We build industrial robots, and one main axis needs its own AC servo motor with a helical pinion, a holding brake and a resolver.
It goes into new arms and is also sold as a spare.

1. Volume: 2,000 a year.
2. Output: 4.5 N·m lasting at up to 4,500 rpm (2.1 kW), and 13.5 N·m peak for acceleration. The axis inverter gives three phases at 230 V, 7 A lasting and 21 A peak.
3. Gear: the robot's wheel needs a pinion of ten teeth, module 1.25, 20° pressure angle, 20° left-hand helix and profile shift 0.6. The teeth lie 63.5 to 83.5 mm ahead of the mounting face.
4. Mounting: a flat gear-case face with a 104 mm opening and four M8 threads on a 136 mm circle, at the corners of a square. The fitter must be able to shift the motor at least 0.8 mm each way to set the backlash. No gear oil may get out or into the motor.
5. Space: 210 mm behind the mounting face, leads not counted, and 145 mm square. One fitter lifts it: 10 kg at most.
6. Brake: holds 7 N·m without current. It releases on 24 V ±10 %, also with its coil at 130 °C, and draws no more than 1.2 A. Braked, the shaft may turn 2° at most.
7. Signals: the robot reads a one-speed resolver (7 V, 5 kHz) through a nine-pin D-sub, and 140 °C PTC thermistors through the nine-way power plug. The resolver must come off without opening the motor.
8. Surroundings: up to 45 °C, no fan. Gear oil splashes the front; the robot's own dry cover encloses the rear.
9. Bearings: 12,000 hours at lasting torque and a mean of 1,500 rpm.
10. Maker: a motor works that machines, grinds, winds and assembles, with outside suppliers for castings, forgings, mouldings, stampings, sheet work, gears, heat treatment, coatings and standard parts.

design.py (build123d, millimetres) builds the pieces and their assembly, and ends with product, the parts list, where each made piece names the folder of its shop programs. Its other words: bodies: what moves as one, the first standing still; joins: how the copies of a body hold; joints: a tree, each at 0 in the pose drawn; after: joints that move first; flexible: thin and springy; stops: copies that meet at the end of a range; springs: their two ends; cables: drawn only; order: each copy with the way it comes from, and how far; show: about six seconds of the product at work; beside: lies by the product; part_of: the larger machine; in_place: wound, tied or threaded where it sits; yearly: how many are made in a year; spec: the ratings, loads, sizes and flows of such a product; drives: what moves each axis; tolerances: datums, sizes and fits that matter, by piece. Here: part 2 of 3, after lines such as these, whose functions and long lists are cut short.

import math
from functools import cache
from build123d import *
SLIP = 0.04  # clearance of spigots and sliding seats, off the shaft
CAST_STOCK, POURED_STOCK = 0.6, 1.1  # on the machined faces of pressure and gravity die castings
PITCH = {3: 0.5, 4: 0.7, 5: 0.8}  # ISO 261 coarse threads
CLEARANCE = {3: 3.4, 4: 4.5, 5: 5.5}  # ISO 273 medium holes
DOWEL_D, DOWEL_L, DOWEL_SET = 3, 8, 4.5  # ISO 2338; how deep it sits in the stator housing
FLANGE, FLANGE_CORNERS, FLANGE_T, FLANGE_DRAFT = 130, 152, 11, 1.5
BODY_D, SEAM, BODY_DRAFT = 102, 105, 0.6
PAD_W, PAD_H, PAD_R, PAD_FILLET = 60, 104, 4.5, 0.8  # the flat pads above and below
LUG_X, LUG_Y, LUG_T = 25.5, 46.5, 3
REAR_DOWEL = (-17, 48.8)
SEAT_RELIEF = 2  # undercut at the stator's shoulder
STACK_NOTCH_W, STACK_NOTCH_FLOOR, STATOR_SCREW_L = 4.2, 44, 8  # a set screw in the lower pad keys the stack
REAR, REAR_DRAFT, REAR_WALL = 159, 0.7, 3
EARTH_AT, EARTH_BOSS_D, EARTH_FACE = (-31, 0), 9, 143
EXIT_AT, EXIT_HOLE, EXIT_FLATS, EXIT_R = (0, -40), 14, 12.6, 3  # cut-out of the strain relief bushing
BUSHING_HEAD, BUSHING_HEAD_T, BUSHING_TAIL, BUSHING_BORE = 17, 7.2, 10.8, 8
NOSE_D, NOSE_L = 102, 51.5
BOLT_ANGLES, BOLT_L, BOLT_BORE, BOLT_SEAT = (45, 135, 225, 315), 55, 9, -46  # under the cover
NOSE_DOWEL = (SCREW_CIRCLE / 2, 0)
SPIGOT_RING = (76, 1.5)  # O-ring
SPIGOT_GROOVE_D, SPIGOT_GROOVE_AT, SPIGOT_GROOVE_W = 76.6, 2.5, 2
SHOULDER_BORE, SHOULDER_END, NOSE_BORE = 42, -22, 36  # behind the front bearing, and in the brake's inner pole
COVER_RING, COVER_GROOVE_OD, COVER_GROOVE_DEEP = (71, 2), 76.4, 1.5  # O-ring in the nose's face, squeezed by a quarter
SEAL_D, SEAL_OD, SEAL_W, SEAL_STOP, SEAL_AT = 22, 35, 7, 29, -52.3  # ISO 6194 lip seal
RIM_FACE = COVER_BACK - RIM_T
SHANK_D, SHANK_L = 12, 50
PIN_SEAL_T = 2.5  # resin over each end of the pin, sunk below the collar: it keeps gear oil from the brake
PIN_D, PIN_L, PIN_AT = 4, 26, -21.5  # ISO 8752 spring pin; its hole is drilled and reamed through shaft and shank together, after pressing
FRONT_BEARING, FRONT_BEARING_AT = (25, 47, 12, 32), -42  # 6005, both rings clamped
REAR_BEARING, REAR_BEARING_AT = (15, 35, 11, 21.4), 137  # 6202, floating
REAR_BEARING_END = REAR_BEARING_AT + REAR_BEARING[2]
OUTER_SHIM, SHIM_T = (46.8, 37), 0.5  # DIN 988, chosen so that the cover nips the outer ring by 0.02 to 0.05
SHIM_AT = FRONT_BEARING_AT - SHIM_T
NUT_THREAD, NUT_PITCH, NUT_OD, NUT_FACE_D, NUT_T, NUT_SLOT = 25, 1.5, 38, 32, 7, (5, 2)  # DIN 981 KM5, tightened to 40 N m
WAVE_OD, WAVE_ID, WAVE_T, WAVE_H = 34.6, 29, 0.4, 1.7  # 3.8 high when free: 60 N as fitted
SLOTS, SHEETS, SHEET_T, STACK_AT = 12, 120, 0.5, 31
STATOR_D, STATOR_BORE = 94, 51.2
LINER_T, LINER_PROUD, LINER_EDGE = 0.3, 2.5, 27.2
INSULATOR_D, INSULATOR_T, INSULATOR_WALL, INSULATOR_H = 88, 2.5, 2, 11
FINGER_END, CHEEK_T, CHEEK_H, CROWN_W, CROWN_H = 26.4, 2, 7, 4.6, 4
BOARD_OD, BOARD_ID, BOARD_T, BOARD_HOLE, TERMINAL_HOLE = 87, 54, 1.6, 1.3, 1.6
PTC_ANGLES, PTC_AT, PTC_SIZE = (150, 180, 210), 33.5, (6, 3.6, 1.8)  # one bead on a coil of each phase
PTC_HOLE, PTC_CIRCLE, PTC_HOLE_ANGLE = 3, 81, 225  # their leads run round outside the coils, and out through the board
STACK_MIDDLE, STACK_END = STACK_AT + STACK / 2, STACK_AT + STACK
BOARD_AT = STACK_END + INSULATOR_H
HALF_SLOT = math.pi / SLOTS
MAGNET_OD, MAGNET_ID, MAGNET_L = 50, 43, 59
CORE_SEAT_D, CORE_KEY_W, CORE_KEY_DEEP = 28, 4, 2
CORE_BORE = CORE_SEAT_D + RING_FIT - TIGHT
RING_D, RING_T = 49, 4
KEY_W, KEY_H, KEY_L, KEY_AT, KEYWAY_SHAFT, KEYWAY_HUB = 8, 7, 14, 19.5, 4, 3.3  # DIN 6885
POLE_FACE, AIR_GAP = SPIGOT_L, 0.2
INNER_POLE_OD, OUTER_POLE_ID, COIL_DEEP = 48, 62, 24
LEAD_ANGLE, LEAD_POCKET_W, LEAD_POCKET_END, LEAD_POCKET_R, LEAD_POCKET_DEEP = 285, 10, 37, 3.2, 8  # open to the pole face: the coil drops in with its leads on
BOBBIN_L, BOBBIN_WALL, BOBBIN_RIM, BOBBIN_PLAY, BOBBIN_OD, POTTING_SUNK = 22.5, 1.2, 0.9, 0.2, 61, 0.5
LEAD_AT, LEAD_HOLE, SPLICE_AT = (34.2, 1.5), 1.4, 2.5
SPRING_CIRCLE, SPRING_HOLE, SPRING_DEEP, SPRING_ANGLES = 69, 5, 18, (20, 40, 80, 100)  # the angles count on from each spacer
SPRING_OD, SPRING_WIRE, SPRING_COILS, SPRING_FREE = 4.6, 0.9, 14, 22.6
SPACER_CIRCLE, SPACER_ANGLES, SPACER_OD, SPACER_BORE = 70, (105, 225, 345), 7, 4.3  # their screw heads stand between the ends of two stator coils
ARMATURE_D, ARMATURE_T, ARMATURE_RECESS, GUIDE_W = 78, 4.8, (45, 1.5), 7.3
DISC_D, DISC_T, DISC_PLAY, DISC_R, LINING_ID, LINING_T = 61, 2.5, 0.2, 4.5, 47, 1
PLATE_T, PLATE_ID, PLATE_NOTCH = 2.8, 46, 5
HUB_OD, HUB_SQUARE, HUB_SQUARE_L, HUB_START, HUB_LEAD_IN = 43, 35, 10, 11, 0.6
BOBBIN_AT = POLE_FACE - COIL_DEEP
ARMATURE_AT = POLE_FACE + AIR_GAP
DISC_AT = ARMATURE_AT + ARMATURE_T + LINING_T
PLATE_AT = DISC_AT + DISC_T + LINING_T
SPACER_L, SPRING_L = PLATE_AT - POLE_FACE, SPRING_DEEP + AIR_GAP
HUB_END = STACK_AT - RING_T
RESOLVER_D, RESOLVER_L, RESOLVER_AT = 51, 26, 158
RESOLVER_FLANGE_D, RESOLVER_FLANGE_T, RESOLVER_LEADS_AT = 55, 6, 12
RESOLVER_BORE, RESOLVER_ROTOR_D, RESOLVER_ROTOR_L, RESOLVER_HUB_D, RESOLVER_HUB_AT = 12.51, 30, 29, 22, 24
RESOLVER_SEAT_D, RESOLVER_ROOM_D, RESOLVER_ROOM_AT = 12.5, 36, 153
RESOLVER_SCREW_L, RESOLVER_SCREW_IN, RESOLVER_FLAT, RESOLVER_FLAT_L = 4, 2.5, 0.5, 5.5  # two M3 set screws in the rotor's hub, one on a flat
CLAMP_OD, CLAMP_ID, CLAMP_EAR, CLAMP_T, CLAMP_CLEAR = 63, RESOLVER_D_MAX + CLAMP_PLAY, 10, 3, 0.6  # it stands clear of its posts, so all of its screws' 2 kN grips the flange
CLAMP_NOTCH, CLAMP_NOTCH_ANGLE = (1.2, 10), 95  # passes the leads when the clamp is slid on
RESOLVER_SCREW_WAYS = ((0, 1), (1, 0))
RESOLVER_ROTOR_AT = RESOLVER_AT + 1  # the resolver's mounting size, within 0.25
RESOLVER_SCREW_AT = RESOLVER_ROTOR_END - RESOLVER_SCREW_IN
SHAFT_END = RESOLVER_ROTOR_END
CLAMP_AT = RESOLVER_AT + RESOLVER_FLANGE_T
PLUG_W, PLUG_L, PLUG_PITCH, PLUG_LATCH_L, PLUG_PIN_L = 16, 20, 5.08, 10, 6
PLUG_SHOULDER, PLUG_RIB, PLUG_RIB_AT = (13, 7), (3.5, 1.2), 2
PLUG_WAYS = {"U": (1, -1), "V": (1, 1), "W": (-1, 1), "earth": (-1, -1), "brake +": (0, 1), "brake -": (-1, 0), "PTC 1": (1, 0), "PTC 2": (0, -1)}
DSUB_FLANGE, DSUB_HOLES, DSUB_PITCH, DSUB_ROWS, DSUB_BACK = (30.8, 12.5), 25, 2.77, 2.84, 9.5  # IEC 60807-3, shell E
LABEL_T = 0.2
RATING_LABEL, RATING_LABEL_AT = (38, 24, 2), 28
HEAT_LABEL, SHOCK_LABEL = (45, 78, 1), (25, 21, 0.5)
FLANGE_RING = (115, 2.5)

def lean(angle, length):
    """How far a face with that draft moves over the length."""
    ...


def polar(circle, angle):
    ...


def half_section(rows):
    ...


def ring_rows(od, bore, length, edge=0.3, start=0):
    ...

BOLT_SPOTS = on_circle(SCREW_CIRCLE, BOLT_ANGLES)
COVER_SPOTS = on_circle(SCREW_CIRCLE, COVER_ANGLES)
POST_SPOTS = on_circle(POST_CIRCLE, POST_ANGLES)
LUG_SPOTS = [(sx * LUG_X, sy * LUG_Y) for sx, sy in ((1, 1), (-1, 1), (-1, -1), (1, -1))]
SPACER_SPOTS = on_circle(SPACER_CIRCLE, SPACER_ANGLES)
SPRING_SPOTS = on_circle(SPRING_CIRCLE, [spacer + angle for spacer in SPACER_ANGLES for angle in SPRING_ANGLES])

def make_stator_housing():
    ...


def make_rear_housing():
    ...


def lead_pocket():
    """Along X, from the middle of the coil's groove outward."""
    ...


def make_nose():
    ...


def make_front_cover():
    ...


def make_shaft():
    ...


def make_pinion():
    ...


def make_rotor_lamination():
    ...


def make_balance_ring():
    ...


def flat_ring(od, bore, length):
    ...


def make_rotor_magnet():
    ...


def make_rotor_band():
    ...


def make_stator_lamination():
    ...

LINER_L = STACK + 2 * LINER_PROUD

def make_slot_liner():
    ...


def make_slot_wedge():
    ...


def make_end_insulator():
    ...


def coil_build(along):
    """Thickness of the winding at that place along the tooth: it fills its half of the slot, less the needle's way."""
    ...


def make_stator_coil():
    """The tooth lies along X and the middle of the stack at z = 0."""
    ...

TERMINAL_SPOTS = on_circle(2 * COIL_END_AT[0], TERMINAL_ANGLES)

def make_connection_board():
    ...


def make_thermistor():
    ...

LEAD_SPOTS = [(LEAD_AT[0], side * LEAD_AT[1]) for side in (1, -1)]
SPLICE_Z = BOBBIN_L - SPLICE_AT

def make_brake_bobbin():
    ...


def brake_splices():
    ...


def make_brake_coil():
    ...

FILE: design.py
def make_brake_potting():
    top = COIL_DEEP - POTTING_SUNK
    with BuildPart() as potting:
        with BuildSketch(Plane.XY.offset(top)):
            add(lead_pocket())
            Circle(BOBBIN_OD / 2, mode=Mode.SUBTRACT)
        extrude(amount=POTTING_SUNK - LEAD_POCKET_DEEP)
        revolve(half_section([(BOBBIN_OD, BOBBIN_WALL), (OUTER_POLE_ID, BOBBIN_WALL), (OUTER_POLE_ID, top), (INNER_POLE_OD, top),
                              (INNER_POLE_OD, BOBBIN_L - BOBBIN_RIM), (BOBBIN_OD, BOBBIN_L - BOBBIN_RIM)]), Axis.Z)
        add(make_brake_bobbin(), mode=Mode.SUBTRACT)
        add(brake_splices(), mode=Mode.SUBTRACT)
        with BuildSketch(Plane.XY.offset(SPLICE_Z)), Locations(LEAD_SPOTS):
            Circle(LEAD_HOLE / 2)
        extrude(amount=top, mode=Mode.SUBTRACT)
    return potting.part


def make_brake_spring():
    return flat_ring(SPRING_OD, SPRING_OD - 2 * SPRING_WIRE, SPRING_L)


SPACER_ROWS = ring_rows(SPACER_OD, SPACER_BORE, SPACER_L, 0.3)


def make_brake_spacer():
    """Ground in sets of three to the armature and the disc, plus the air gap."""
    with BuildPart() as spacer:
        revolve(half_section(SPACER_ROWS), Axis.Z)
    return spacer.part


def notched_ring(bore, notch, count, first):
    with BuildSketch() as ring:
        Circle(ARMATURE_D / 2)
        Circle(bore / 2, mode=Mode.SUBTRACT)
        with PolarLocations(SPACER_CIRCLE / 2 + notch, count, first):
            SlotCenterToCenter(2 * notch, notch, mode=Mode.SUBTRACT)
    return ring.sketch


def make_brake_armature():
    """Three notches slide on the spacers and take the torque; the leads pass one of the others. The recess clears the hub."""
    with BuildPart() as armature:
        extrude(notched_ring(NOSE_BORE, GUIDE_W, 6, SPACER_ANGLES[0]), ARMATURE_T)
        with BuildSketch(Plane.XY.offset(ARMATURE_T)):
            Circle(ARMATURE_RECESS[0] / 2)
        extrude(amount=-ARMATURE_RECESS[1], mode=Mode.SUBTRACT)
    return armature.part


def make_brake_plate():
    with BuildPart() as plate:
        with BuildSketch():
            add(notched_ring(PLATE_ID, PLATE_NOTCH, 3, LEAD_ANGLE))
            with Locations(SPACER_SPOTS):
                Circle(SPACER_BORE / 2, mode=Mode.SUBTRACT)
        extrude(amount=PLATE_T)
    return plate.part


def make_brake_disc():
    with BuildPart() as disc:
        with BuildSketch():
            Circle(DISC_D / 2)
            RectangleRounded(HUB_SQUARE + DISC_PLAY, HUB_SQUARE + DISC_PLAY, DISC_R, mode=Mode.SUBTRACT)
        extrude(amount=DISC_T)
    return disc.part


def make_brake_lining():
    return flat_ring(DISC_D, LINING_ID, LINING_T)


HUB_ROWS = [(CORE_BORE, HUB_START, 0.4), (HUB_OD, HUB_START, HUB_LEAD_IN), (HUB_OD, HUB_END, 0.4), (CORE_BORE, HUB_END, 0.4)]


def make_brake_hub():
    """The keyway points along X, to a corner of the square."""
    flat, end = HUB_SQUARE / 2, HUB_START + HUB_SQUARE_L
    with BuildPart() as hub:
        revolve(half_section(HUB_ROWS), Axis.Z)
        for angle in range(45, 360, 90):
            with BuildSketch(Plane.XZ.rotated((0, 0, angle))):
                Polygon((flat - HUB_LEAD_IN, HUB_START), (HUB_OD, HUB_START), (HUB_OD, end), (flat, end), (flat, HUB_START + HUB_LEAD_IN), align=None)
            extrude(amount=HUB_OD / 2, both=True, mode=Mode.SUBTRACT)
        with BuildSketch(Plane.XY.offset(HUB_START)):
            Rectangle(CORE_SEAT_D / 2 + KEYWAY_HUB, KEY_W, align=(Align.MIN, Align.CENTER))
        extrude(amount=HUB_END - HUB_START, mode=Mode.SUBTRACT)
    return hub.part


# ================================================================ Resolver, plugs and labels


def make_resolver_stator():
    with BuildPart() as stator:
        revolve(half_section([(RESOLVER_ROTOR_D + 0.6, 0), (RESOLVER_FLANGE_D - SLIP, 0, 0.5), (RESOLVER_FLANGE_D - SLIP, RESOLVER_FLANGE_T), (RESOLVER_D, RESOLVER_FLANGE_T),
                              (RESOLVER_D, RESOLVER_L, 0.5), (RESOLVER_D - 4, RESOLVER_L), (RESOLVER_D - 5, RESOLVER_L - 1), (RESOLVER_ROTOR_D + 0.6, RESOLVER_L - 1)]), Axis.Z)
    return stator.part


def make_resolver_rotor():
    with BuildPart() as rotor:
        revolve(half_section([(RESOLVER_BORE, 0, 0.3), (RESOLVER_ROTOR_D, 0, 0.5), (RESOLVER_ROTOR_D, RESOLVER_HUB_AT, 0.5), (RESOLVER_HUB_D, RESOLVER_HUB_AT),
                              (RESOLVER_HUB_D, RESOLVER_ROTOR_L, 0.5), (RESOLVER_BORE, RESOLVER_ROTOR_L, 0.3)]), Axis.Z)
        for x, y in RESOLVER_SCREW_WAYS:
            with BuildSketch(Plane((0, 0, RESOLVER_ROTOR_L - RESOLVER_SCREW_IN), z_dir=(x, y, 0))):
                Circle(3 / 2)
            extrude(amount=RESOLVER_HUB_D, mode=Mode.SUBTRACT)
    return rotor.part


@cache
def make_resolver_clamp():
    with BuildPart() as clamp:
        with BuildSketch() as plate:
            Circle(CLAMP_OD / 2)
            with Locations(POST_SPOTS):
                Circle(CLAMP_EAR / 2)
            fillet(plate.vertices().filter_by(lambda v: abs(math.hypot(v.X, v.Y) - CLAMP_OD / 2) < 0.01 and abs(v.Y) > 0.1), 1.5)
            Circle(CLAMP_ID / 2, mode=Mode.SUBTRACT)
            with PolarLocations(CLAMP_ID / 2 - 1, 1, CLAMP_NOTCH_ANGLE):
                RectangleRounded(2 * CLAMP_NOTCH[0] + 2, CLAMP_NOTCH[1], 1, mode=Mode.SUBTRACT)
            with Locations(POST_SPOTS):
                Circle(CLEARANCE[3] / 2, mode=Mode.SUBTRACT)
        extrude(amount=CLAMP_T)
    return clamp.part


def make_power_plug():
    """Housing of the nine-way plug; the wires enter at z = 0."""
    with BuildPart() as plug:
        with BuildSketch():
            RectangleRounded(PLUG_W, PLUG_W, 0.8)
        extrude(amount=PLUG_L)
        with Locations([(side * (PLUG_W / 2 + 0.1), 2, PLUG_L - 7) for side in (1, -1)]):  # latches
            Box(2.4, 5, PLUG_LATCH_L + 7, align=(Align.CENTER, Align.CENTER, Align.MIN))
        with Locations((0, PLUG_W / 2 - 1, PLUG_L)):  # the post that keys the plug
            Box(2.4, 2, PLUG_LATCH_L, align=(Align.CENTER, Align.CENTER, Align.MIN))
        chamfer(plug.faces().group_by(Axis.Z)[-1].edges(), 0.4)
        with Locations((0, 0, PLUG_L)):  # the shoulders from which the latches spring
            Box(PLUG_W + 2.6, PLUG_SHOULDER[0], PLUG_SHOULDER[1], align=(Align.CENTER, Align.CENTER, Align.MAX))
        with Locations([(side * (PLUG_W / 2 + 1.3), 2, PLUG_L + PLUG_LATCH_L - 0.5) for side in (1, -1)]):  # their barbs
            Box(1.2, 4.2, 2, align=(Align.CENTER, Align.CENTER, Align.MAX))
        with Locations((PLUG_RIB_AT, -PLUG_W / 2, PLUG_L)):  # key rib
            Box(PLUG_RIB[0], 2 * PLUG_RIB[1], PLUG_SHOULDER[1], align=(Align.CENTER, Align.CENTER, Align.MAX))
        with GridLocations(PLUG_PITCH, PLUG_PITCH, 3, 3):
            Cylinder(1.8, 6, align=(Align.CENTER, Align.CENTER, Align.MIN), mode=Mode.SUBTRACT)
            Cylinder(0.8, PLUG_L, align=(Align.CENTER, Align.CENTER, Align.MIN), mode=Mode.SUBTRACT)
    return plug.part


def make_power_contact():
    with BuildPart() as contact:
        revolve(half_section([(0, 1), (3, 1), (3, 6), (1.6, 6), (1.6, PLUG_L + PLUG_PIN_L, 0.5), (0, PLUG_L + PLUG_PIN_L)]), Axis.Z)
    return contact.part


DSUB_WAYS = [((k - 2) * DSUB_PITCH, DSUB_ROWS / 2) for k in range(5)] + [((k - 1.5) * DSUB_PITCH, -DSUB_ROWS / 2) for k in range(4)]


def d_outline(wide, high):
    with BuildSketch() as outline:
        Trapezoid(wide + 1, high, 80, rotation=180)
        fillet(outline.vertices(), 2.4)
    return outline.sketch


def make_signal_plug_shell():
    """The flange lies on z = 0 and the plug mates toward +Z."""
    with BuildPart() as shell:
        with BuildSketch():
            RectangleRounded(*DSUB_FLANGE, 1.2)
            with GridLocations(DSUB_HOLES, 1, 2, 1):
                Circle(3.1 / 2, mode=Mode.SUBTRACT)
        extrude(amount=0.8)
        extrude(d_outline(17.8, 9.2), 6.7, dir=(0, 0, 1))
        extrude(d_outline(19.2, 10.7), 3.5, dir=(0, 0, -1))
        extrude(d_outline(16.9, 8.3), 7, both=True, mode=Mode.SUBTRACT)
    return shell.part


def make_signal_plug_insert():
    with BuildPart() as insert:
        extrude(d_outline(16.9, 8.3), DSUB_BACK, dir=(0, 0, -1))
        with Locations([(x, y, -DSUB_BACK) for x, y in DSUB_WAYS]):
            Cylinder(1, 3, align=(Align.CENTER, Align.CENTER, Align.MIN), mode=Mode.SUBTRACT)
        with Locations(DSUB_WAYS):
            Cylinder(0.5, 5.5, align=(Align.CENTER, Align.CENTER, Align.MIN))
    return insert.part


def label(wide, long, corner):
    with BuildPart() as film:
        with BuildSketch():
            RectangleRounded(wide, long, corner)
        extrude(amount=LABEL_T)
    return film.part


def make_rating_label():
    return label(*RATING_LABEL)


def make_heat_label():
    return label(*HEAT_LABEL)


def make_shock_label():
    return label(*SHOCK_LABEL)


# ================================================================ Standard parts


def cap_screw(d, length):
    """ISO 4762."""
    head, key = {4: (7, 3), 5: (8.5, 4)}[d]
    with BuildPart() as screw:
        revolve(half_section([(0, -length), (d, -length, 0.1 * d), (d, 0), (head, 0), (head, d, 0.1 * d), (0, d)]), Axis.Z)
        with BuildSketch(Plane.XY.offset(d)):
            RegularPolygon(key / 2, 6, major_radius=False)
        extrude(amount=-0.55 * d, mode=Mode.SUBTRACT)
    return screw.part


def button_screw(d, length):
    """ISO 7380."""
    head, high, key = 1.9 * d, 0.55 * d, {3: 2, 4: 2.5, 5: 3}[d]
    with BuildPart() as screw:
        with BuildSketch(Plane.XZ):
            with BuildLine():
                Polyline((0.4 * d, high), (0, high), (0, -length), (0.4 * d, -length), (d / 2, 0.1 * d - length), (d / 2, 0), (head / 2, 0), (head / 2, 0.15 * high))
                RadiusArc((head / 2, 0.15 * high), (0.4 * d, high), -1.1 * d)
            make_face()
        revolve(axis=Axis.Z)
        with BuildSketch(Plane.XY.offset(high)):
            RegularPolygon(key / 2, 6, major_radius=False)
        extrude(amount=-0.6 * high, mode=Mode.SUBTRACT)
    return screw.part


def set_screw(d, length):
    """ISO 4026."""
    with BuildPart() as screw:
        revolve(half_section([(0, -length), (d, -length, d / 8), (d, 0), (0, 0)]), Axis.Z)
        with BuildSketch():
            RegularPolygon(d / 4, 6, major_radius=False)
        extrude(amount=-0.6 * d, mode=Mode.SUBTRACT)
    return screw.part


def ball_track(bore, outside, width):
    with BuildPart() as track, Locations((0, 0, width / 2)):
        Torus((bore + outside) / 4, 0.15 * (outside - bore))
    return track.part


def inner_ring(bore, outside, width, shoulder):
    with BuildPart() as ring:
        revolve(half_section([(bore, 0, 0.5), (shoulder, 0), (shoulder, width), (bore, width, 0.5)]), Axis.Z)
        add(ball_track(bore, outside, width), mode=Mode.SUBTRACT)
    return ring.part


def outer_ring(bore, outside, width, shoulder):
    land = outside - (outside - shoulder) * 0.45
    with BuildPart() as ring:
        revolve(half_section([(shoulder, 0.3), (land, 0.3), (land, 0), (outside, 0, 0.5), (outside, width, 0.5), (land, width), (land, width - 0.3), (shoulder, width - 0.3)]), Axis.Z)
        add(ball_track(bore, outside, width))
    return ring.part


def o_ring(bore, cord):
    with BuildPart() as ring:
        Torus((bore + cord) / 2, cord / 2)
    return ring.part


def make_shaft_seal():
    """The air side lies on z = 0; the spring faces the oil."""
    r, h, w = SEAL_D / 2, (SEAL_OD - SEAL_D) / 2, SEAL_W
    case = [(0.93, 0), (1, 0.1), (1, 0.9), (0.93, 1), (0.76, 1), (0.72, 0.95), (0.72, 0.28)]
    lip = [(0.3, 0.28), (0.25, 0.42), (0.3, 0.56), (0.3, 0.76), (0.36, 0.8), (0.36, 0.88), (0.3, 0.95), (0.23, 0.95), (0, 0.72), (0.205, 0.28), (0.22, 0)]
    with BuildPart() as seal:
        with BuildSketch(Plane.XZ):
            with BuildLine():
                Polyline(*[(r + a * h, b * w) for a, b in case], *[(r + a * w, b * w) for a, b in lip], close=True)
            make_face()
            with Locations((r + 0.34 * w, 0.66 * w)):
                Circle(0.07 * w)
        revolve(axis=Axis.Z)
    return seal.part


def make_bearing_nut():
    """The face that bears on the inner ring lies on z = 0."""
    wide, deep = NUT_SLOT
    with BuildPart() as nut:
        revolve(half_section([(NUT_THREAD, 0, 0.3), (NUT_FACE_D, 0), (NUT_OD, lean(30, (NUT_OD - NUT_FACE_D) / 2)), (NUT_OD, NUT_T, 0.3), (NUT_THREAD, NUT_T, 0.3)]), Axis.Z)
        with BuildSketch(), PolarLocations(NUT_OD / 2, 4):
            Rectangle(2 * deep, wide)
        extrude(amount=NUT_T, mode=Mode.SUBTRACT)
    return nut.part


def make_wave_washer():
    wave = (WAVE_H - WAVE_T) / 2
    rims = [Edge.make_spline([(*polar(d, a), wave + wave * math.cos(math.radians(3 * a))) for a in range(0, 360, 10)], periodic=True) for d in (WAVE_ID, WAVE_OD)]
    with BuildPart() as washer:
        extrude(Face.make_surface_from_curves(*rims), amount=WAVE_T, dir=(0, 0, 1))
    return washer.part


def make_key():
    with BuildPart() as key:
        with BuildSketch():
            SlotOverall(KEY_L, KEY_W)
        extrude(amount=KEY_H)
        chamfer(key.faces().filter_by(Plane.XY).edges(), 0.3)
    return key.part


def make_spring_pin():
    with BuildPart() as pin:
        revolve(half_section(ring_rows(PIN_D, 0.6 * PIN_D, PIN_L, 0.2, -PIN_L)), Axis.Z)
        with Locations((0, -PIN_D / 2, -PIN_L / 2)):
            Box(0.36, PIN_D, PIN_L, mode=Mode.SUBTRACT)
    return pin.part


def make_pin_seal():
    """Resin in the pin's hole; the end of the pin lies on z = 0."""
    with BuildPart() as seal:
        Cylinder(PIN_D / 2, PIN_SEAL_T, align=(Align.CENTER, Align.CENTER, Align.MIN))
    return seal.part


def make_dowel():
    with BuildPart() as dowel:
        revolve(half_section([(0, 0), (DOWEL_D, 0, 0.3), (DOWEL_D, DOWEL_L, 0.3), (0, DOWEL_L)]), Axis.Z)
    return dowel.part


LOCK_WASHER_OD, LOCK_WASHER_B, LOCK_WASHER_T = 7.6, 1.5, 0.9  # DIN 127 B M4, pressed flat


def make_earth_washer():
    with BuildPart() as washer:
        with BuildSketch():
            Circle(LOCK_WASHER_OD / 2)
            Circle(LOCK_WASHER_OD / 2 - LOCK_WASHER_B, mode=Mode.SUBTRACT)
            Rectangle(LOCK_WASHER_OD, 0.3, align=(Align.MIN, Align.CENTER), mode=Mode.SUBTRACT)
        extrude(amount=LOCK_WASHER_T)
    return washer.part


def make_strain_relief():
    """Two hinged halves, drawn closed; the head seats on z = 0 and the barbs snap behind the wall."""
    with BuildPart() as bushing:
        neck = -REAR_WALL - 0.1
        revolve(half_section([(0, 0), (EXIT_HOLE - 0.2, 0), (EXIT_HOLE - 0.2, neck), (EXIT_HOLE + 1, neck), (EXIT_HOLE - 1.8, -BUSHING_TAIL), (0, -BUSHING_TAIL)]), Axis.Z)
        Box(2 * EXIT_HOLE, EXIT_FLATS - 0.2, 4 * BUSHING_TAIL, mode=Mode.INTERSECT)
        with BuildSketch():
            Circle(BUSHING_HEAD / 2)
            Rectangle(BUSHING_HEAD, EXIT_FLATS + 2.4, mode=Mode.INTERSECT)
        extrude(amount=BUSHING_HEAD_T)
        fillet(bushing.faces().sort_by(Axis.Z)[-1].edges(), 0.8)
        Cylinder(BUSHING_BORE / 2, 4 * BUSHING_TAIL, mode=Mode.SUBTRACT)
        Box(2 * EXIT_HOLE, 0.3, BUSHING_TAIL, align=(Align.CENTER, Align.CENTER, Align.MAX), mode=Mode.SUBTRACT)
        Box(BUSHING_HEAD, 0.3, BUSHING_HEAD_T, align=(Align.MAX, Align.CENTER, Align.MIN), mode=Mode.SUBTRACT)
    return bushing.part


TAG_T, TAG_BARREL, TAG_L = 0.75, 3.3, 11


def make_earth_terminal():
    with BuildPart() as terminal:
        with BuildSketch():
            Circle(4)
            Rectangle(6.8, 0.85 * TAG_BARREL, align=(Align.MIN, Align.CENTER))
            Circle(4.3 / 2, mode=Mode.SUBTRACT)
        extrude(amount=TAG_T)
        with BuildSketch(Plane.YZ.offset(TAG_L)), Locations((0, TAG_BARREL / 2)):
            Circle(TAG_BARREL / 2)
            Circle(TAG_BARREL / 2 - TAG_T, mode=Mode.SUBTRACT)
        extrude(amount=-4.8)
    return terminal.part



FOOT = FLANGE / 2 - lean(FLANGE_DRAFT, FLANGE_T + POURED_STOCK)
HEEL = PAD_H / 2 - lean(REAR_DRAFT, REAR - SEAM + CAST_STOCK)
TILT = math.atan2(FOOT - HEEL, REAR - FLANGE_T)
MOTOR = Pos(0, 0, FOOT * math.cos(TILT) + FLANGE_T * math.sin(TILT)) * Rot(0, math.degrees(TILT), 0) * Plane.YZ.location
POWER_PLUG = Plane((32, 6, 207.5), (-0.6, -0.2, 0.8), (0, 4, 1)).location
SIGNAL_PLUG = Plane((-22, -33, 222), (0.23, 0.4, 0.9), (-0.48, -0.75, 0.456)).location
FLIP = Rot(180, 0, 0)
UPWARD = Plane.ZX.location  # turns a piece's Z to the motor's Y, and its X along the shaft


def at(station, spot=(0, 0), turn=0):
    return MOTOR * Pos(*spot, station) * Rot(0, 0, turn)


def point(x, y, z, place=Pos()):
    """A point of the motor, or of a piece placed in it, in the product's frame."""
    return [round(v, 3) for v in (MOTOR * place * Pos(x, y, z)).position]


def way(x, y, z, place=Pos()):
    return [round(v, 5) for v in ((MOTOR * place * Pos(x, y, z)).position - (MOTOR * place).position).normalized()]


PTC_PLACES = [Rot(0, 0, angle) * Pos(PTC_AT, 0, STACK_END + CROWN_H + coil_build(PTC_AT)) * Rot(0, -math.degrees(HALF_SLOT), 0) for angle in PTC_ANGLES]
BOBBIN_PLACE = Pos(0, 0, BOBBIN_AT) * Rot(0, 0, LEAD_ANGLE)
EARTH_PLACE = Pos(*EARTH_AT, EARTH_FACE) * Rot(0, 0, 270) * FLIP
LABEL_PLACE = Pos(0, PAD_H / 2 + lean(BODY_DRAFT, SEAM - RATING_LABEL_AT), RATING_LABEL_AT) * Rot(BODY_DRAFT - 90, 0, 0)


# ================================================================ Leads

# Supply rails. All of them come from the robot's cabinet through the two plugs; the motor has no electronics.
#   Phases: the axis inverter, 230 V, 6.2 A lasting and 19 A at peak; three 1 mm2 leads to the connection board, which joins
#     four coils in series for each phase and the phases in a star. The contacts bear 13 A lasting, and the peak for its few seconds.
#   Earth: one 1 mm2 lead to its own screw in the rear housing.
#   Brake: the cabinet's brake relay, 24 V +-10 %, 0.9 A; two leads to the brake coil, through the channel in the lower pad.
#   Thermistors: three beads in series, one on each phase; two leads to the cabinet's temperature monitor, 2.5 V, 2 mA.
#   Resolver: the robot's measuring board, 7 V at 5 kHz, 50 mA; three pairs (excitation, sine, cosine) to the D-sub.
#   Fuses, overcurrent trip and stop button are the robot's: the stop cuts inverter and brake relay, and the springs then close the brake.
POWER_WIRE, SMALL_WIRE, PTC_WIRE, SIGNAL_WIRE, POWER_SLEEVE, SIGNAL_SLEEVE = 2.2, 1.2, 0.9, 1.1, 7.6, 6.4
POWER_ROUTE = [Plane((*EXIT_AT, REAR - BUSHING_TAIL - 2), (-0.6, -0.8, 0), (0, 0, 1)).location, Plane((*EXIT_AT, REAR + BUSHING_HEAD_T), (-0.6, -0.8, 0), (0, 0, 1)).location,
               Plane((15, -33, 190), (-0.4, -0.5, 0.7), (0.7, 0.45, 0.55)).location, POWER_PLUG * Pos(0, 0, -14)]
SIGNAL_ROUTE = [Plane((2, 22, 191), (0, 0.5, 0.9), (-0.25, -0.85, 0.45)).location, SIGNAL_PLUG * Pos(-2, 0, -DSUB_BACK - 4)]


def through(spot, heading, place=Pos()):
    return ["frame", point(*spot, place), way(*heading, place)]


def round_axis(radius, angle, station, outward, rearward):
    return through((radius, 0, station), (outward, 0, rearward), Rot(0, 0, angle))


def power_lead(name, d, colour, inside):
    """From its place inside the motor through the bushing and the sleeve to its contact."""
    i, j = PLUG_WAYS[name]
    spread = 1.15 if i and j else 2.85
    bundle = [through((i * spread, j * spread, 0), (0, 0, 1), place) for place in POWER_ROUTE]
    return {"d": d, "finish": colour + " plastic", "through": inside + bundle + [through((i * PLUG_PITCH, j * PLUG_PITCH, 1), (0, 0, 1), POWER_PLUG)]}


def phase_lead(name, colour, spot):
    return power_lead(name, POWER_WIRE, colour, [through((*spot, BOARD_AT + BOARD_T), (0, 0, 1))])


def brake_lead(name, colour, spot):
    """From its splice through the notch of the armature, outward beside the disc, and along the channel."""
    (radius, beside), turn, channel = spot, Rot(0, 0, LEAD_ANGLE), STATOR_D / 2 + 0.9
    along_channel = [round_axis(channel, LEAD_ANGLE + 4 + beside, station, 0, 1) for station in (STACK_AT - 8, STACK_END, SEAM)]
    return power_lead(name, SMALL_WIRE, colour, [
        through((radius, beside, BOBBIN_AT + SPLICE_Z + LEAD_HOLE / 2), (0, 0, 1), turn), through((radius, beside, DISC_AT - 3), (0, 0, 1), turn),
        through((radius + 6, beside + 0.3, DISC_AT + 2), (1, 0.1, 0.1), turn), *along_channel])


def thermistor_end(bead, side, way=1):
    return through((PTC_SIZE[0] / 2, side * 0.8, PTC_SIZE[2] / 2), (way, 0, 0.1 * way), PTC_PLACES[bead])


def round_coils(angle, station):
    return through((PTC_CIRCLE / 2 + 0.3, 0, station), (0, 1, 0), Rot(0, 0, angle))


def thermistor_link(bead):
    between = round_coils(PTC_ANGLES[bead] + 180 / SLOTS, BOARD_AT - 1.2)
    return {"d": PTC_WIRE, "finish": "yellow plastic", "through": [thermistor_end(bead, 1), between, thermistor_end(bead + 1, -1, -1)]}


def thermistor_lead(name, bead, side):
    """From the first or the last bead to the hole in the board."""
    low = [round_coils(angle, BOARD_AT - 4) for angle in range(PTC_ANGLES[bead] + 15, PTC_HOLE_ANGLE - 5, 10)]
    hole = [round_axis(PTC_CIRCLE / 2 + 0.6 * side, PTC_HOLE_ANGLE, station, 0, 1) for station in (BOARD_AT, BOARD_AT + BOARD_T)]
    return power_lead(name, PTC_WIRE, "white", [thermistor_end(bead, side), *low, *hole, round_axis(36, PTC_HOLE_ANGLE + 18, 124, 0, 1)])


def resolver_lead(k, colour):
    across, contact = (k - 5) * 1.2, DSUB_WAYS[(3, 2, 1, 6, 7, 8)[k]]
    sleeve = [through((*polar(2.6, 30 + 60 * k), 0), (0, 0, 1), place) for place in SIGNAL_ROUTE]
    return {"d": SIGNAL_WIRE, "finish": colour + " plastic", "through": [
        through((across, math.sqrt(RESOLVER_D**2 / 4 - across**2), RESOLVER_AT + RESOLVER_LEADS_AT), (0, 1, 1)),
        through((across, RESOLVER_D / 2 + 3.5 + 0.4 * across, RESOLVER_AT + RESOLVER_L - 3), (0, 0, 1)), *sleeve, through((*contact, 3 - DSUB_BACK), (0, 0, 1), SIGNAL_PLUG)]}


# ================================================================ Product

if __name__ == "__main__":
    stator_sheet, rotor_sheet, liner, coil = make_stator_lamination(), make_rotor_lamination(), make_slot_liner(), make_stator_coil()
    balance_ring, wedge, thermistor, dowel, contact = make_balance_ring(), make_slot_wedge(), make_thermistor(), make_dowel(), make_power_contact()
    spring, spacer, lining = make_brake_spring(), make_brake_spacer(), make_brake_lining()
    m5x55, m4x12, m4x20, m3x10, m3x4 = cap_screw(5, BOLT_L), cap_screw(4, 12), button_screw(4, 20), button_screw(3, 10), set_screw(3, RESOLVER_SCREW_L)
    assembly = Compound(children=[
        MOTOR * make_stator_housing(),  # Stator housing-1
        MOTOR * make_rear_housing(),  # Rear housing-1
        MOTOR * make_nose(),  # Nose-1
        MOTOR * make_front_cover(),  # Front cover-1
        at(-NOSE_L + COVER_GROOVE_DEEP / 2) * o_ring(*COVER_RING),  # Cover O-ring-1
        at(SEAL_AT) * FLIP * make_shaft_seal(),  # Shaft seal-1
        at(SPIGOT_GROOVE_AT + SPIGOT_GROOVE_W / 2) * o_ring(*SPIGOT_RING),  # Nose O-ring-1
        *[at(RIM_FACE, spot) * FLIP * m4x12 for spot in COVER_SPOTS],  # Cover screw
        *[at(BOLT_SEAT, spot) * FLIP * m5x55 for spot in BOLT_SPOTS],  # Nose screw
        *[at(SEAM + LUG_T, spot) * m4x12 for spot in LUG_SPOTS],  # Housing screw
        at(DOWEL_SET - DOWEL_L, NOSE_DOWEL) * dowel,  # Dowel-1
        at(SEAM - DOWEL_SET, REAR_DOWEL) * dowel,  # Dowel-2
        *[at(STACK_AT + k * SHEET_T) * stator_sheet for k in range(SHEETS)],  # Stator lamination
        at(STACK_MIDDLE, (0, -STACK_NOTCH_FLOOR - STATOR_SCREW_L)) * UPWARD * FLIP * set_screw(4, STATOR_SCREW_L),  # Stator screw, thread lock-1
        *[at(STACK_AT - LINER_PROUD, turn=360 * (k + 0.5) / SLOTS) * liner for k in range(SLOTS)],  # Slot liner
        at(STACK_AT) * FLIP * make_end_insulator(),  # End insulator-1
        at(STACK_END) * make_end_insulator(),  # End insulator-2
        *[at(STACK_MIDDLE, turn=360 * k / SLOTS) * coil for k in range(SLOTS)],  # Stator coil
        *[at(STACK_AT - LINER_PROUD, turn=360 * (k + 0.5) / SLOTS) * wedge for k in range(SLOTS)],  # Slot wedge
        *[MOTOR * place * thermistor for place in PTC_PLACES],  # Thermistor
        at(BOARD_AT) * make_connection_board(),  # Connection board-1
        MOTOR * make_shaft(),  # Shaft-1
        MOTOR * make_pinion(),  # Pinion-1
        at(PIN_AT, (0, PIN_L / 2)) * UPWARD * make_spring_pin(),  # Pinion pin-1
        *[at(PIN_AT, turn=turn) * UPWARD * Pos(0, 0, PIN_L / 2) * make_pin_seal() for turn in (0, 180)],  # Pin seal
        at(STACK_AT - RING_T) * balance_ring,  # Balance ring-1
        at(STACK_END) * balance_ring,  # Balance ring-2
        *[at(STACK_AT + k * SHEET_T) * rotor_sheet for k in range(SHEETS)],  # Rotor lamination
        at(STACK_MIDDLE - MAGNET_L / 2) * make_rotor_magnet(),  # Rotor magnet-1
        at(STACK_MIDDLE - MAGNET_L / 2) * make_rotor_band(),  # Rotor band-1
        at(FRONT_BEARING_AT) * inner_ring(*FRONT_BEARING),  # Front bearing inner ring-1
        at(FRONT_BEARING_AT) * outer_ring(*FRONT_BEARING),  # Front bearing outer ring-1
        at(SHIM_AT) * flat_ring(*OUTER_SHIM, SHIM_T),  # Outer shim-1
        at(FRONT_BEARING_AT) * FLIP * make_bearing_nut(),  # Bearing nut, thread lock-1
        at(REAR_BEARING_AT) * inner_ring(*REAR_BEARING),  # Rear bearing inner ring-1
        at(REAR_BEARING_AT) * outer_ring(*REAR_BEARING),  # Rear bearing outer ring-1
        at(REAR_BEARING_END) * make_wave_washer(),  # Wave washer-1
        MOTOR * BOBBIN_PLACE * make_brake_bobbin(),  # Brake bobbin-1
        MOTOR * BOBBIN_PLACE * make_brake_coil(),  # Brake coil-1
        MOTOR * BOBBIN_PLACE * make_brake_potting(),  # Brake potting-1
        *[at(POLE_FACE - SPRING_DEEP, spot) * spring for spot in SPRING_SPOTS],  # Brake spring
        *[at(POLE_FACE, spot) * spacer for spot in SPACER_SPOTS],  # Brake spacer
        at(ARMATURE_AT) * make_brake_armature(),  # Brake armature-1
        at(DISC_AT, turn=45) * make_brake_disc(),  # Brake disc-1
        *[at(station) * lining for station in (DISC_AT - LINING_T, DISC_AT + DISC_T)],  # Brake lining
        at(PLATE_AT) * make_brake_plate(),  # Brake plate-1
        *[at(PLATE_AT + PLATE_T, spot) * m4x20 for spot in SPACER_SPOTS],  # Brake screw
        at(0, turn=90) * make_brake_hub(),  # Brake hub-1

        at(KEY_AT, (0, CORE_SEAT_D / 2 - KEYWAY_SHAFT)) * UPWARD * make_key(),  # Hub key-1
        at(RESOLVER_AT) * make_resolver_stator(),  # Resolver stator-1
        at(RESOLVER_ROTOR_AT) * make_resolver_rotor(),  # Resolver rotor-1
        at(CLAMP_AT) * make_resolver_clamp(),  # Resolver clamp-1
        *[at(CLAMP_AT + CLAMP_T, spot) * m3x10 for spot in POST_SPOTS],  # Clamp screw, thread lock
        at(RESOLVER_SCREW_AT, (0, RESOLVER_SEAT_D / 2 - RESOLVER_FLAT + RESOLVER_SCREW_L)) * UPWARD * m3x4,  # Resolver screw, thread lock-1
        at(RESOLVER_SCREW_AT, (RESOLVER_SEAT_D / 2 + RESOLVER_SCREW_L, 0), -90) * UPWARD * m3x4,  # Resolver screw, thread lock-2
        at(REAR, EXIT_AT) * make_strain_relief(),  # Strain relief bushing-1
        MOTOR * EARTH_PLACE * make_earth_terminal(),  # Earth terminal-1
        MOTOR * EARTH_PLACE * Pos(0, 0, TAG_T) * make_earth_washer(),  # Earth washer-1
        MOTOR * EARTH_PLACE * Pos(0, 0, TAG_T + LOCK_WASHER_T) * button_screw(4, 8),  # Earth screw-1
        MOTOR * POWER_PLUG * make_power_plug(),  # Power plug-1
        *[MOTOR * POWER_PLUG * Pos(i * PLUG_PITCH, j * PLUG_PITCH) * contact for i, j in PLUG_WAYS.values()],  # Power contact
        MOTOR * SIGNAL_PLUG * make_signal_plug_shell(),  # Signal plug shell-1
        MOTOR * SIGNAL_PLUG * make_signal_plug_insert(),  # Signal plug insert-1
        MOTOR * LABEL_PLACE * make_rating_label(),  # Rating label-1
        Pos(-46, -109, 0) * Rot(0, 0, -8) * make_heat_label(),  # Heat label-1
        Pos(-1, -136, 0) * Rot(0, 0, -9) * make_shock_label(),  # Shock label-1
        Pos(-140, -43, FLANGE_RING[1] / 2) * o_ring(*FLANGE_RING),  # Flange O-ring-1
    ])


def copies(name, count):
    return [f"{name}-{k + 1}" for k in range(count)]


def one_by_one(names, direction, travel):
    return [{"put": [name], "from": direction, "travel": travel} for name in names]


def put(names, direction, travel):
    return {"put": names, "from": direction, "travel": travel}


BACK, FRONT, UP, DOWN = way(0, 0, 1), way(0, 0, -1), way(0, 1, 0), way(0, -1, 0)
STATOR_SHEETS, ROTOR_SHEETS = copies("Stator lamination", SHEETS), copies("Rotor lamination", SHEETS)
COILS, LINERS, WEDGES, CONTACTS = copies("Stator coil", SLOTS), copies("Slot liner", SLOTS), copies("Slot wedge", SLOTS), copies("Power contact", len(PLUG_WAYS))
THERMISTORS, SPRINGS, LININGS = copies("Thermistor", len(PTC_ANGLES)), copies("Brake spring", len(SPRING_SPOTS)), copies("Brake lining", 2)
RESOLVER_SCREWS, PIN_SEALS = copies("Resolver screw, thread lock", 2), copies("Pin seal", 2)
RATED_NM, PEAK_NM, TOP_RPM = 4.5, 13.5, 4500
WHITE = "#e6e6e0 paint"  # the body is painted when assembled, screw heads and all
RESOLVER = "frameless resolver size 21, one speed, 7 V"
POWER_PLUG_NAME = "nine-way latching power plug with crimp pins, 400 V 13 A"
SIGNAL_PLUG_NAME = "D-sub plug DE-9, crimp"

product = {
    "name": "Robot servo motor with pinion, brake and resolver",
    "yearly": 2000,
    "part_of": "industrial robot",
    "pieces": {
        "Stator housing": {"folder": "stator_housing", "material": "aluminium A356", "finish": WHITE},
        "Rear housing": {"folder": "rear_housing", "material": "aluminium A380", "finish": WHITE},
        "Nose": {"folder": "nose", "material": "mild steel S235", "finish": "nickel steel"},
        "Front cover": {"folder": "front_cover", "material": "aluminium A380", "finish": "aluminium"},
        "Shaft": {"folder": "shaft", "material": "alloy steel 42CrMo4", "finish": "bright steel"},
        "Pinion": {"folder": "pinion", "material": "case-hardening steel 16MnCr5", "finish": "dark steel"},
        "Rotor lamination": {"folder": "rotor_lamination", "material": "electrical steel M400-50A", "finish": "steel"},
        "Balance ring": {"folder": "balance_ring", "material": "aluminium 6061-T6", "finish": "aluminium"},
        "Stator lamination": {"folder": "stator_lamination", "material": "electrical steel M400-50A", "finish": "steel"},
        "Slot liner": {"folder": "slot_liner", "material": "PET", "finish": "cream plastic", "flexible": True},  # a class F polyester laminate
        "Slot wedge": {"folder": "slot_wedge", "material": "PBT-GF30 V0", "finish": "black plastic"},
        "End insulator": {"folder": "end_insulator", "material": "PBT-GF30 V0", "finish": "black plastic"},
        "Connection board": {"folder": "connection_board", "material": "FR4", "finish": "green plastic"},
        "Brake bobbin": {"folder": "brake_bobbin", "material": "PBT-GF30", "finish": "black plastic"},
        "Brake spring": {"folder": "brake_spring", "material": "spring steel", "finish": "steel"},
        "Brake spacer": {"folder": "brake_spacer", "material": "stainless steel 303", "finish": "stainless steel"},
        "Brake armature": {"folder": "brake_armature", "material": "mild steel S235", "finish": "dark steel"},
        "Brake disc": {"folder": "brake_disc", "material": "stainless steel 304", "finish": "stainless steel"},
        "Brake plate": {"folder": "brake_plate", "material": "structural steel S355", "finish": "dark steel"},
        "Brake hub": {"folder": "brake_hub", "material": "steel C45", "finish": "steel"},
        "Resolver clamp": {"folder": "resolver_clamp", "material": "structural steel S355", "finish": "zinc steel"},
        "Rating label": {"folder": "rating_label", "material": "PET", "finish": "#c4c6cc plastic"},
        "Heat label": {"folder": "heat_label", "material": "PET", "finish": "#f0f0f0 plastic"},
        "Shock label": {"folder": "shock_label", "material": "PET", "finish": "#f5d500 plastic"},
        "Rotor magnet": {"bought": "neodymium ring magnet 50 x 43 x 59, N38SH, eight poles, skewed", "material": "NdFeB", "finish": "black paint", "grams": 226},
        "Rotor band": {"bought": "glass-fibre banding tape 0.2 mm, resin-filled, class H", "material": "glass fibre", "finish": "#c9b98a plastic", "grams": 3.5},
        "Stator coil": {"bought": "enamelled copper wire 0.9 mm, class F, 32 turns", "material": "copper", "finish": "copper", "grams": 30},
        "Thermistor": {"bought": "PTC thermistor 140 C, one bead of a triple set, DIN 44082", "material": "ceramic", "finish": "blue plastic", "grams": 0.3},
        "Brake coil": {"bought": "enamelled copper wire 0.335 mm, class F, 770 turns, 24 V 22 W, for a brake of 8 N m", "material": "copper", "finish": "copper", "grams": 105},
        "Brake potting": {"bought": "epoxy potting resin, class F, heat-conducting", "material": "epoxy resin", "finish": "black plastic", "grams": 6},
        "Brake lining": {"bought": "friction lining ring 61 x 47 x 1, resin-bonded, friction 0.4, 250 C", "material": "friction material", "finish": "#4a4238 plastic", "grams": 2.4},
        "Resolver stator": {"bought": RESOLVER, "material": "stainless steel", "finish": "stainless steel", "grams": 200},
        "Resolver rotor": {"bought": RESOLVER, "material": "stainless steel", "finish": "stainless steel", "grams": 90, "threads": [
            {"male": False, "d": 3, "pitch": PITCH[3], **{end: [x * d / 2, y * d / 2, RESOLVER_ROTOR_L - RESOLVER_SCREW_IN] for end, d in (("from", RESOLVER_HUB_D), ("to", RESOLVER_BORE))}}
            for x, y in RESOLVER_SCREW_WAYS]},
        "Front bearing inner ring": {"bought": "BEARING 6005"},
        "Front bearing outer ring": {"bought": "BEARING 6005"},
        "Rear bearing inner ring": {"bought": "BEARING 6202"},
        "Rear bearing outer ring": {"bought": "BEARING 6202"},
        "Shaft seal": {"bought": "rotary shaft seal 22 x 35 x 7, type A, FKM", "material": "rubber FKM", "finish": "black rubber", "grams": 9},
        "Cover O-ring": {"bought": "ORING 71x2"},
        "Nose O-ring": {"bought": "ORING 76x1.5"},
        "Flange O-ring": {"bought": "ORING 115x2.5"},
        "Outer shim": {"bought": "shim ring 37 x 47 x 0.5, steel, DIN 988", "material": "steel strip, cold rolled", "finish": "steel", "grams": 2.5},
        "Bearing nut, thread lock": {"bought": "slotted lock nut KM5, DIN 981, M25 x 1.5, 38 x 7", "material": "steel", "finish": "bright steel", "grams": 28,
                                     "threads": [{"male": False, "d": NUT_THREAD, "pitch": NUT_PITCH, "from": [0, 0, 0], "to": [0, 0, NUT_T]}]},
        "Wave washer": {"bought": "wave spring washer for bearing 6202, 34.6 x 29 x 0.4, 60 N", "material": "spring steel", "finish": "bright steel", "grams": 0.9, "flexible": True},
        "Hub key": {"bought": "parallel key DIN6885 A 8 x 7 x 14, steel C45", "material": "steel C45", "finish": "bright steel", "grams": 5.4},
        "Pinion pin": {"bought": "slotted spring pin ISO 8752 4 x 26, heavy duty, 11.24 kN", "material": "spring steel", "finish": "oiled spring steel", "grams": 1.6, "flexible": True},
        "Pin seal": {"bought": "epoxy resin paste, two-part, oil-resistant, 150 C", "material": "epoxy resin", "finish": "black plastic", "grams": 0.04},
        "Dowel": {"bought": "ISO2338 3x8"},
        # Every screw is set in thread lock but the earth screw, which has its captive spring washer.
        "Stator screw, thread lock": {"bought": "ISO4026 M4x8", "finish": WHITE},
        "Cover screw": {"bought": "ISO4762 M4x12", "finish": "blackened steel"},
        "Nose screw": {"bought": "ISO4762 M5x55", "finish": "blackened steel"},
        "Housing screw": {"bought": "ISO4762 M4x12", "finish": WHITE},
        "Brake screw": {"bought": "ISO7380 M4x20", "finish": "blackened steel"},
        "Clamp screw, thread lock": {"bought": "ISO7380 M3x10"},  # tightened in turn to 0.4 N m
        "Resolver screw, thread lock": {"bought": "ISO4026 M3x4"},
        "Earth screw": {"bought": "ISO7380 M4x8"},
        "Earth washer": {"bought": "spring lock washer M4, DIN 127 B, 4.1 x 7.6 x 0.9", "material": "zinc steel", "finish": "zinc steel", "grams": 0.19},
        "Strain relief bushing": {"bought": "strain relief bushing, hole 14 x 12.6, round cord 8", "material": "PA6", "finish": "black plastic", "grams": 2.1},
        "Earth terminal": {"bought": "crimp ring terminal M4, bare, 0.5-1.5 mm2", "material": "copper, tinned", "finish": "tin", "grams": 0.6},
        "Power plug": {"bought": POWER_PLUG_NAME, "material": "PA6", "finish": "black plastic", "grams": 6},
        "Power contact": {"bought": POWER_PLUG_NAME, "material": "brass", "finish": "gold", "grams": 0.5},
        "Signal plug shell": {"bought": SIGNAL_PLUG_NAME, "material": "steel", "finish": "zinc steel", "grams": 4},
        "Signal plug insert": {"bought": SIGNAL_PLUG_NAME, "material": "PBT-GF30", "finish": "black plastic", "grams": 3},
    },
    "bodies": {
        "frame": ["Stator housing-1"],
        "rotor": ["Shaft-1", "Pinion-1", "Pinion pin-1", *PIN_SEALS, "Balance ring-1", "Balance ring-2", *ROTOR_SHEETS, "Rotor magnet-1", "Rotor band-1", "Front bearing inner ring-1",
                  "Rear bearing inner ring-1", "Bearing nut, thread lock-1", "Brake hub-1", "Hub key-1", "Resolver rotor-1", *RESOLVER_SCREWS],
        "armature": ["Brake armature-1"],
        "disc": ["Brake disc-1", *LININGS],
    },
    "joins": [
        # The sheets come coated with bonding varnish, and are baked under pressure into two packs. The housing is shrunk over the stator's.
        *[[a, b, "glue"] for sheets in (STATOR_SHEETS, ROTOR_SHEETS) for a, b in zip(sheets, sheets[1:])],
        *[[sheet, "Stator housing-1", "press"] for sheet in STATOR_SHEETS[round(SEAT_RELIEF / SHEET_T):]],
        *[[wedge, coil, "glue"] for wedge, coil in zip(WEDGES, COILS)],  # by the resin with which the wound stator is impregnated
        *[[coil, "Connection board-1", "solder"] for coil in COILS],
        *[[bead, COILS[angle * SLOTS // 360], "glue"] for bead, angle in zip(THERMISTORS, PTC_ANGLES)],
        *[[sheet, "Shaft-1", "press"] for sheet in ROTOR_SHEETS],
        *[[sheet, "Rotor magnet-1", "glue"] for sheet in ROTOR_SHEETS[2:-2]],
        ["Rotor band-1", "Rotor magnet-1", "glue"],
        ["Balance ring-1", "Shaft-1", "press"], ["Balance ring-2", "Shaft-1", "press"],
        ["Brake hub-1", "Shaft-1", "press"],
        ["Pinion-1", "Shaft-1", "press"], ["Pinion pin-1", "Shaft-1", "press"],
        *[[seal, "Shaft-1", "glue"] for seal in PIN_SEALS],
        ["Front bearing inner ring-1", "Shaft-1", "press"], ["Rear bearing inner ring-1", "Shaft-1", "press"],
        ["Shaft seal-1", "Front cover-1", "press"],
        ["Dowel-1", "Stator housing-1", "press"], ["Dowel-2", "Stator housing-1", "press"],
        ["Brake coil-1", "Brake bobbin-1", "linked"],
        *[["Brake potting-1", piece, "glue"] for piece in ("Nose-1", "Brake bobbin-1", "Brake coil-1")],
        *[[lining, "Brake disc-1", "glue"] for lining in LININGS],  # bonded hot with phenolic glue
        ["Strain relief bushing-1", "Rear housing-1", "snap"],
        ["Rating label-1", "Stator housing-1", "glue"],
    ],
    "joints": [
        {"name": "shaft", "type": "hinge", "on": "frame", "moves": "rotor", "at": point(0, 0, 0), "axis": BACK, "after": {"brake": AIR_GAP}},
        # The coil draws the armature onto the nose against the springs, and the disc then floats between armature and plate.
        {"name": "brake", "type": "slide", "on": "frame", "moves": "armature", "at": point(0, 0, ARMATURE_AT), "axis": FRONT, "range": [0, AIR_GAP]},
        {"name": "disc", "type": "slide", "on": "rotor", "moves": "disc", "at": point(0, 0, DISC_AT), "axis": FRONT, "range": [0, AIR_GAP], "after": {"brake": AIR_GAP}},
    ],
    "springs": [{"copy": spring, "from": ["frame", point(*spot, POLE_FACE - SPRING_DEEP)], "to": ["armature", point(*spot, ARMATURE_AT)]} for spring, spot in zip(SPRINGS, SPRING_SPOTS)],
    "stops": [{"joint": "brake", "at": 0, "between": ["Brake armature-1", LININGS[0]]}, {"joint": "brake", "at": AIR_GAP, "between": ["Brake armature-1", "Nose-1"]},
              {"joint": "disc", "at": 0, "between": [LININGS[1], "Brake plate-1"]}, {"joint": "disc", "at": AIR_GAP, "between": [LININGS[0], "Brake armature-1"]}],
    "drives": [{"joint": "shaft", "by": ["Stator coil-1", "Rotor magnet-1"], "rated": RATED_NM, "peak": PEAK_NM, "speed": TOP_RPM * 6, "brake": True}],
    "cables": [
        phase_lead("U", "red", TERMINAL_SPOTS[0]), phase_lead("V", "white", TERMINAL_SPOTS[1]), phase_lead("W", "black", TERMINAL_SPOTS[2]),
        power_lead("earth", POWER_WIRE, "green", [through((TAG_L, 0, TAG_BARREL / 2), (1, 0, 0), EARTH_PLACE), through((-18, -29, 137), (0.85, -0.5, 0))]),
        brake_lead("brake +", "blue", LEAD_SPOTS[0]), brake_lead("brake -", "blue", LEAD_SPOTS[1]),
        thermistor_lead("PTC 1", 0, -1), thermistor_link(0), thermistor_link(1), thermistor_lead("PTC 2", 2, 1),
        *[resolver_lead(k, colour) for k, colour in enumerate(("black", "white", "blue", "red", "yellow", "orange"))],
        {"d": POWER_SLEEVE, "finish": "black rubber", "through": [through((0, 0, 0), (0, 0, 1), place) for place in POWER_ROUTE]},
        {"d": SIGNAL_SLEEVE, "finish": "black rubber", "through": [through((0, 0, 0), (0, 0, 1), place) for place in SIGNAL_ROUTE]},
    ],
    "order": [
        {"put": ["Stator housing-1"]},
        {"group": "stator", "steps": [
            {"put": STATOR_SHEETS[:1]}, *one_by_one(STATOR_SHEETS[1:], BACK, 2),  # stacked on a mandrel and baked, before anything is wound
            put(["End insulator-1"], FRONT, 5), put(["End insulator-2"], BACK, 5),
            put(LINERS, BACK, LINER_L + INSULATOR_H),
            {"put": COILS, "in_place": "wound"},
            put(WEDGES, BACK, LINER_L + INSULATOR_H), put(THERMISTORS, BACK, 10), put(["Connection board-1"], BACK, 10)]},
        put(["@stator"], BACK, SEAM), put(["Stator screw, thread lock-1"], DOWN, 12),  # a draw wire for the brake leads is laid in the channel first
        put(["Dowel-1"], FRONT, 10), put(["Dowel-2"], BACK, 10),
        {"group": "rotor", "steps": [  # the sheets are pressed on as one pack, not one by one
            {"put": ["Shaft-1"]}, put(["Pinion-1"], FRONT, SHANK_L + 2), put(["Pinion pin-1"], UP, PIN_L + 4), {"put": PIN_SEALS, "in_place": "poured"}, put(["Hub key-1"], UP, 10),
            *one_by_one(["Brake hub-1", "Balance ring-1", *ROTOR_SHEETS, "Rotor magnet-1", "Balance ring-2"], BACK, SHAFT_END - HUB_START + 4),
            {"put": ["Rotor band-1"], "in_place": "wound"},
            {"group": "nose", "steps": [  # a square mandrel centres the disc; gap, release and torque are tried on the bench, with the brake in the open
                {"put": ["Nose-1"]}, put(["Nose O-ring-1"], BACK, 8),
                {"group": "brake winding", "steps": [{"put": ["Brake bobbin-1"]}, {"put": ["Brake coil-1"], "in_place": "wound"}]},
                put(["@brake winding"], BACK, COIL_DEEP + 2), {"put": ["Brake potting-1"], "in_place": "poured"},
                put(SPRINGS, BACK, SPRING_FREE), put(["Brake armature-1"], BACK, 15), put(copies("Brake spacer", 3), BACK, 15),
                {"group": "disc", "steps": [{"put": ["Brake disc-1"]}, put(LININGS[:1], FRONT, 5), put(LININGS[1:], BACK, 5)]},
                put(["@disc"], BACK, 10), put(["Brake plate-1"], BACK, 10), put(copies("Brake screw", 3), BACK, 25)]},
            put(["@nose"], FRONT, 110),  # a nest carries it, with the brake released, until the front bearing is home
            put(["Front bearing inner ring-1", "Front bearing outer ring-1"], FRONT, 60),  # the shaft stands in a tube anvil, on the bare shoulder of its rear journal
            put(["Outer shim-1"], FRONT, 45), put(["Bearing nut, thread lock-1"], FRONT, 45),
            put(["Rear bearing inner ring-1", "Rear bearing outer ring-1"], BACK, 55)]},  # turned over: the anvil passes the pinion and bears on the shaft's front face
        put(["@rotor"], FRONT, SHAFT_END + 5),  # a fixture keeps it off the stator's bore until the rear housing is on; the draw wire takes the brake leads in as it comes
        put(copies("Nose screw", 4), FRONT, 65), put(["Cover O-ring-1"], FRONT, 40),
        {"group": "cover", "steps": [{"put": ["Front cover-1"]}, put(["Shaft seal-1"], FRONT, 12)]},
        put(["@cover"], FRONT, 45),
        put(copies("Cover screw", 3), FRONT, 25),
        {"group": "rear end", "steps": [
            {"put": ["Rear housing-1"]}, put(["Earth terminal-1"], FRONT, 45), put(["Earth washer-1"], FRONT, 45), put(["Earth screw-1"], FRONT, 55), put(["Wave washer-1"], FRONT, 50)]},
        put(["@rear end"], BACK, 90),  # it slides along the leads, which run straight through its open cut-out, so no slack stays inside
        put(copies("Housing screw", 4), BACK, 70),
        put(["Strain relief bushing-1"], BACK, 15),  # closed round the sleeved leads, and pressed in from outside
        put(["Resolver stator-1", "Resolver rotor-1"], BACK, 35),
        put(RESOLVER_SCREWS[:1], UP, 8), put(RESOLVER_SCREWS[1:], way(1, 0, 0), 8),
        put(["Resolver clamp-1"], BACK, 30),
        put(copies("Clamp screw, thread lock", 3), BACK, 30),  # direct current from U to V holds the rotor, while the resolver's stator is turned to zero
        put(["Power plug-1", *CONTACTS], way(0, 0, 1, POWER_PLUG), 10),
        put(["Signal plug shell-1", "Signal plug insert-1"], BACK, 10),
        put(["Rating label-1"], UP, 20),
        put(["Heat label-1", "Shock label-1", "Flange O-ring-1"], [0, 0, 1], 5),
    ],
    "beside": ["Heat label-1", "Shock label-1", "Flange O-ring-1"],
    "show": [
        {"move": {"brake": AIR_GAP, "disc": AIR_GAP / 2}, "seconds": 0.5},
        {"move": {"shaft": 720}, "seconds": 2.7}, {"move": {"shaft": 0}, "seconds": 2.3},
        {"move": {"brake": 0, "disc": 0}, "seconds": 0.5},
    ],
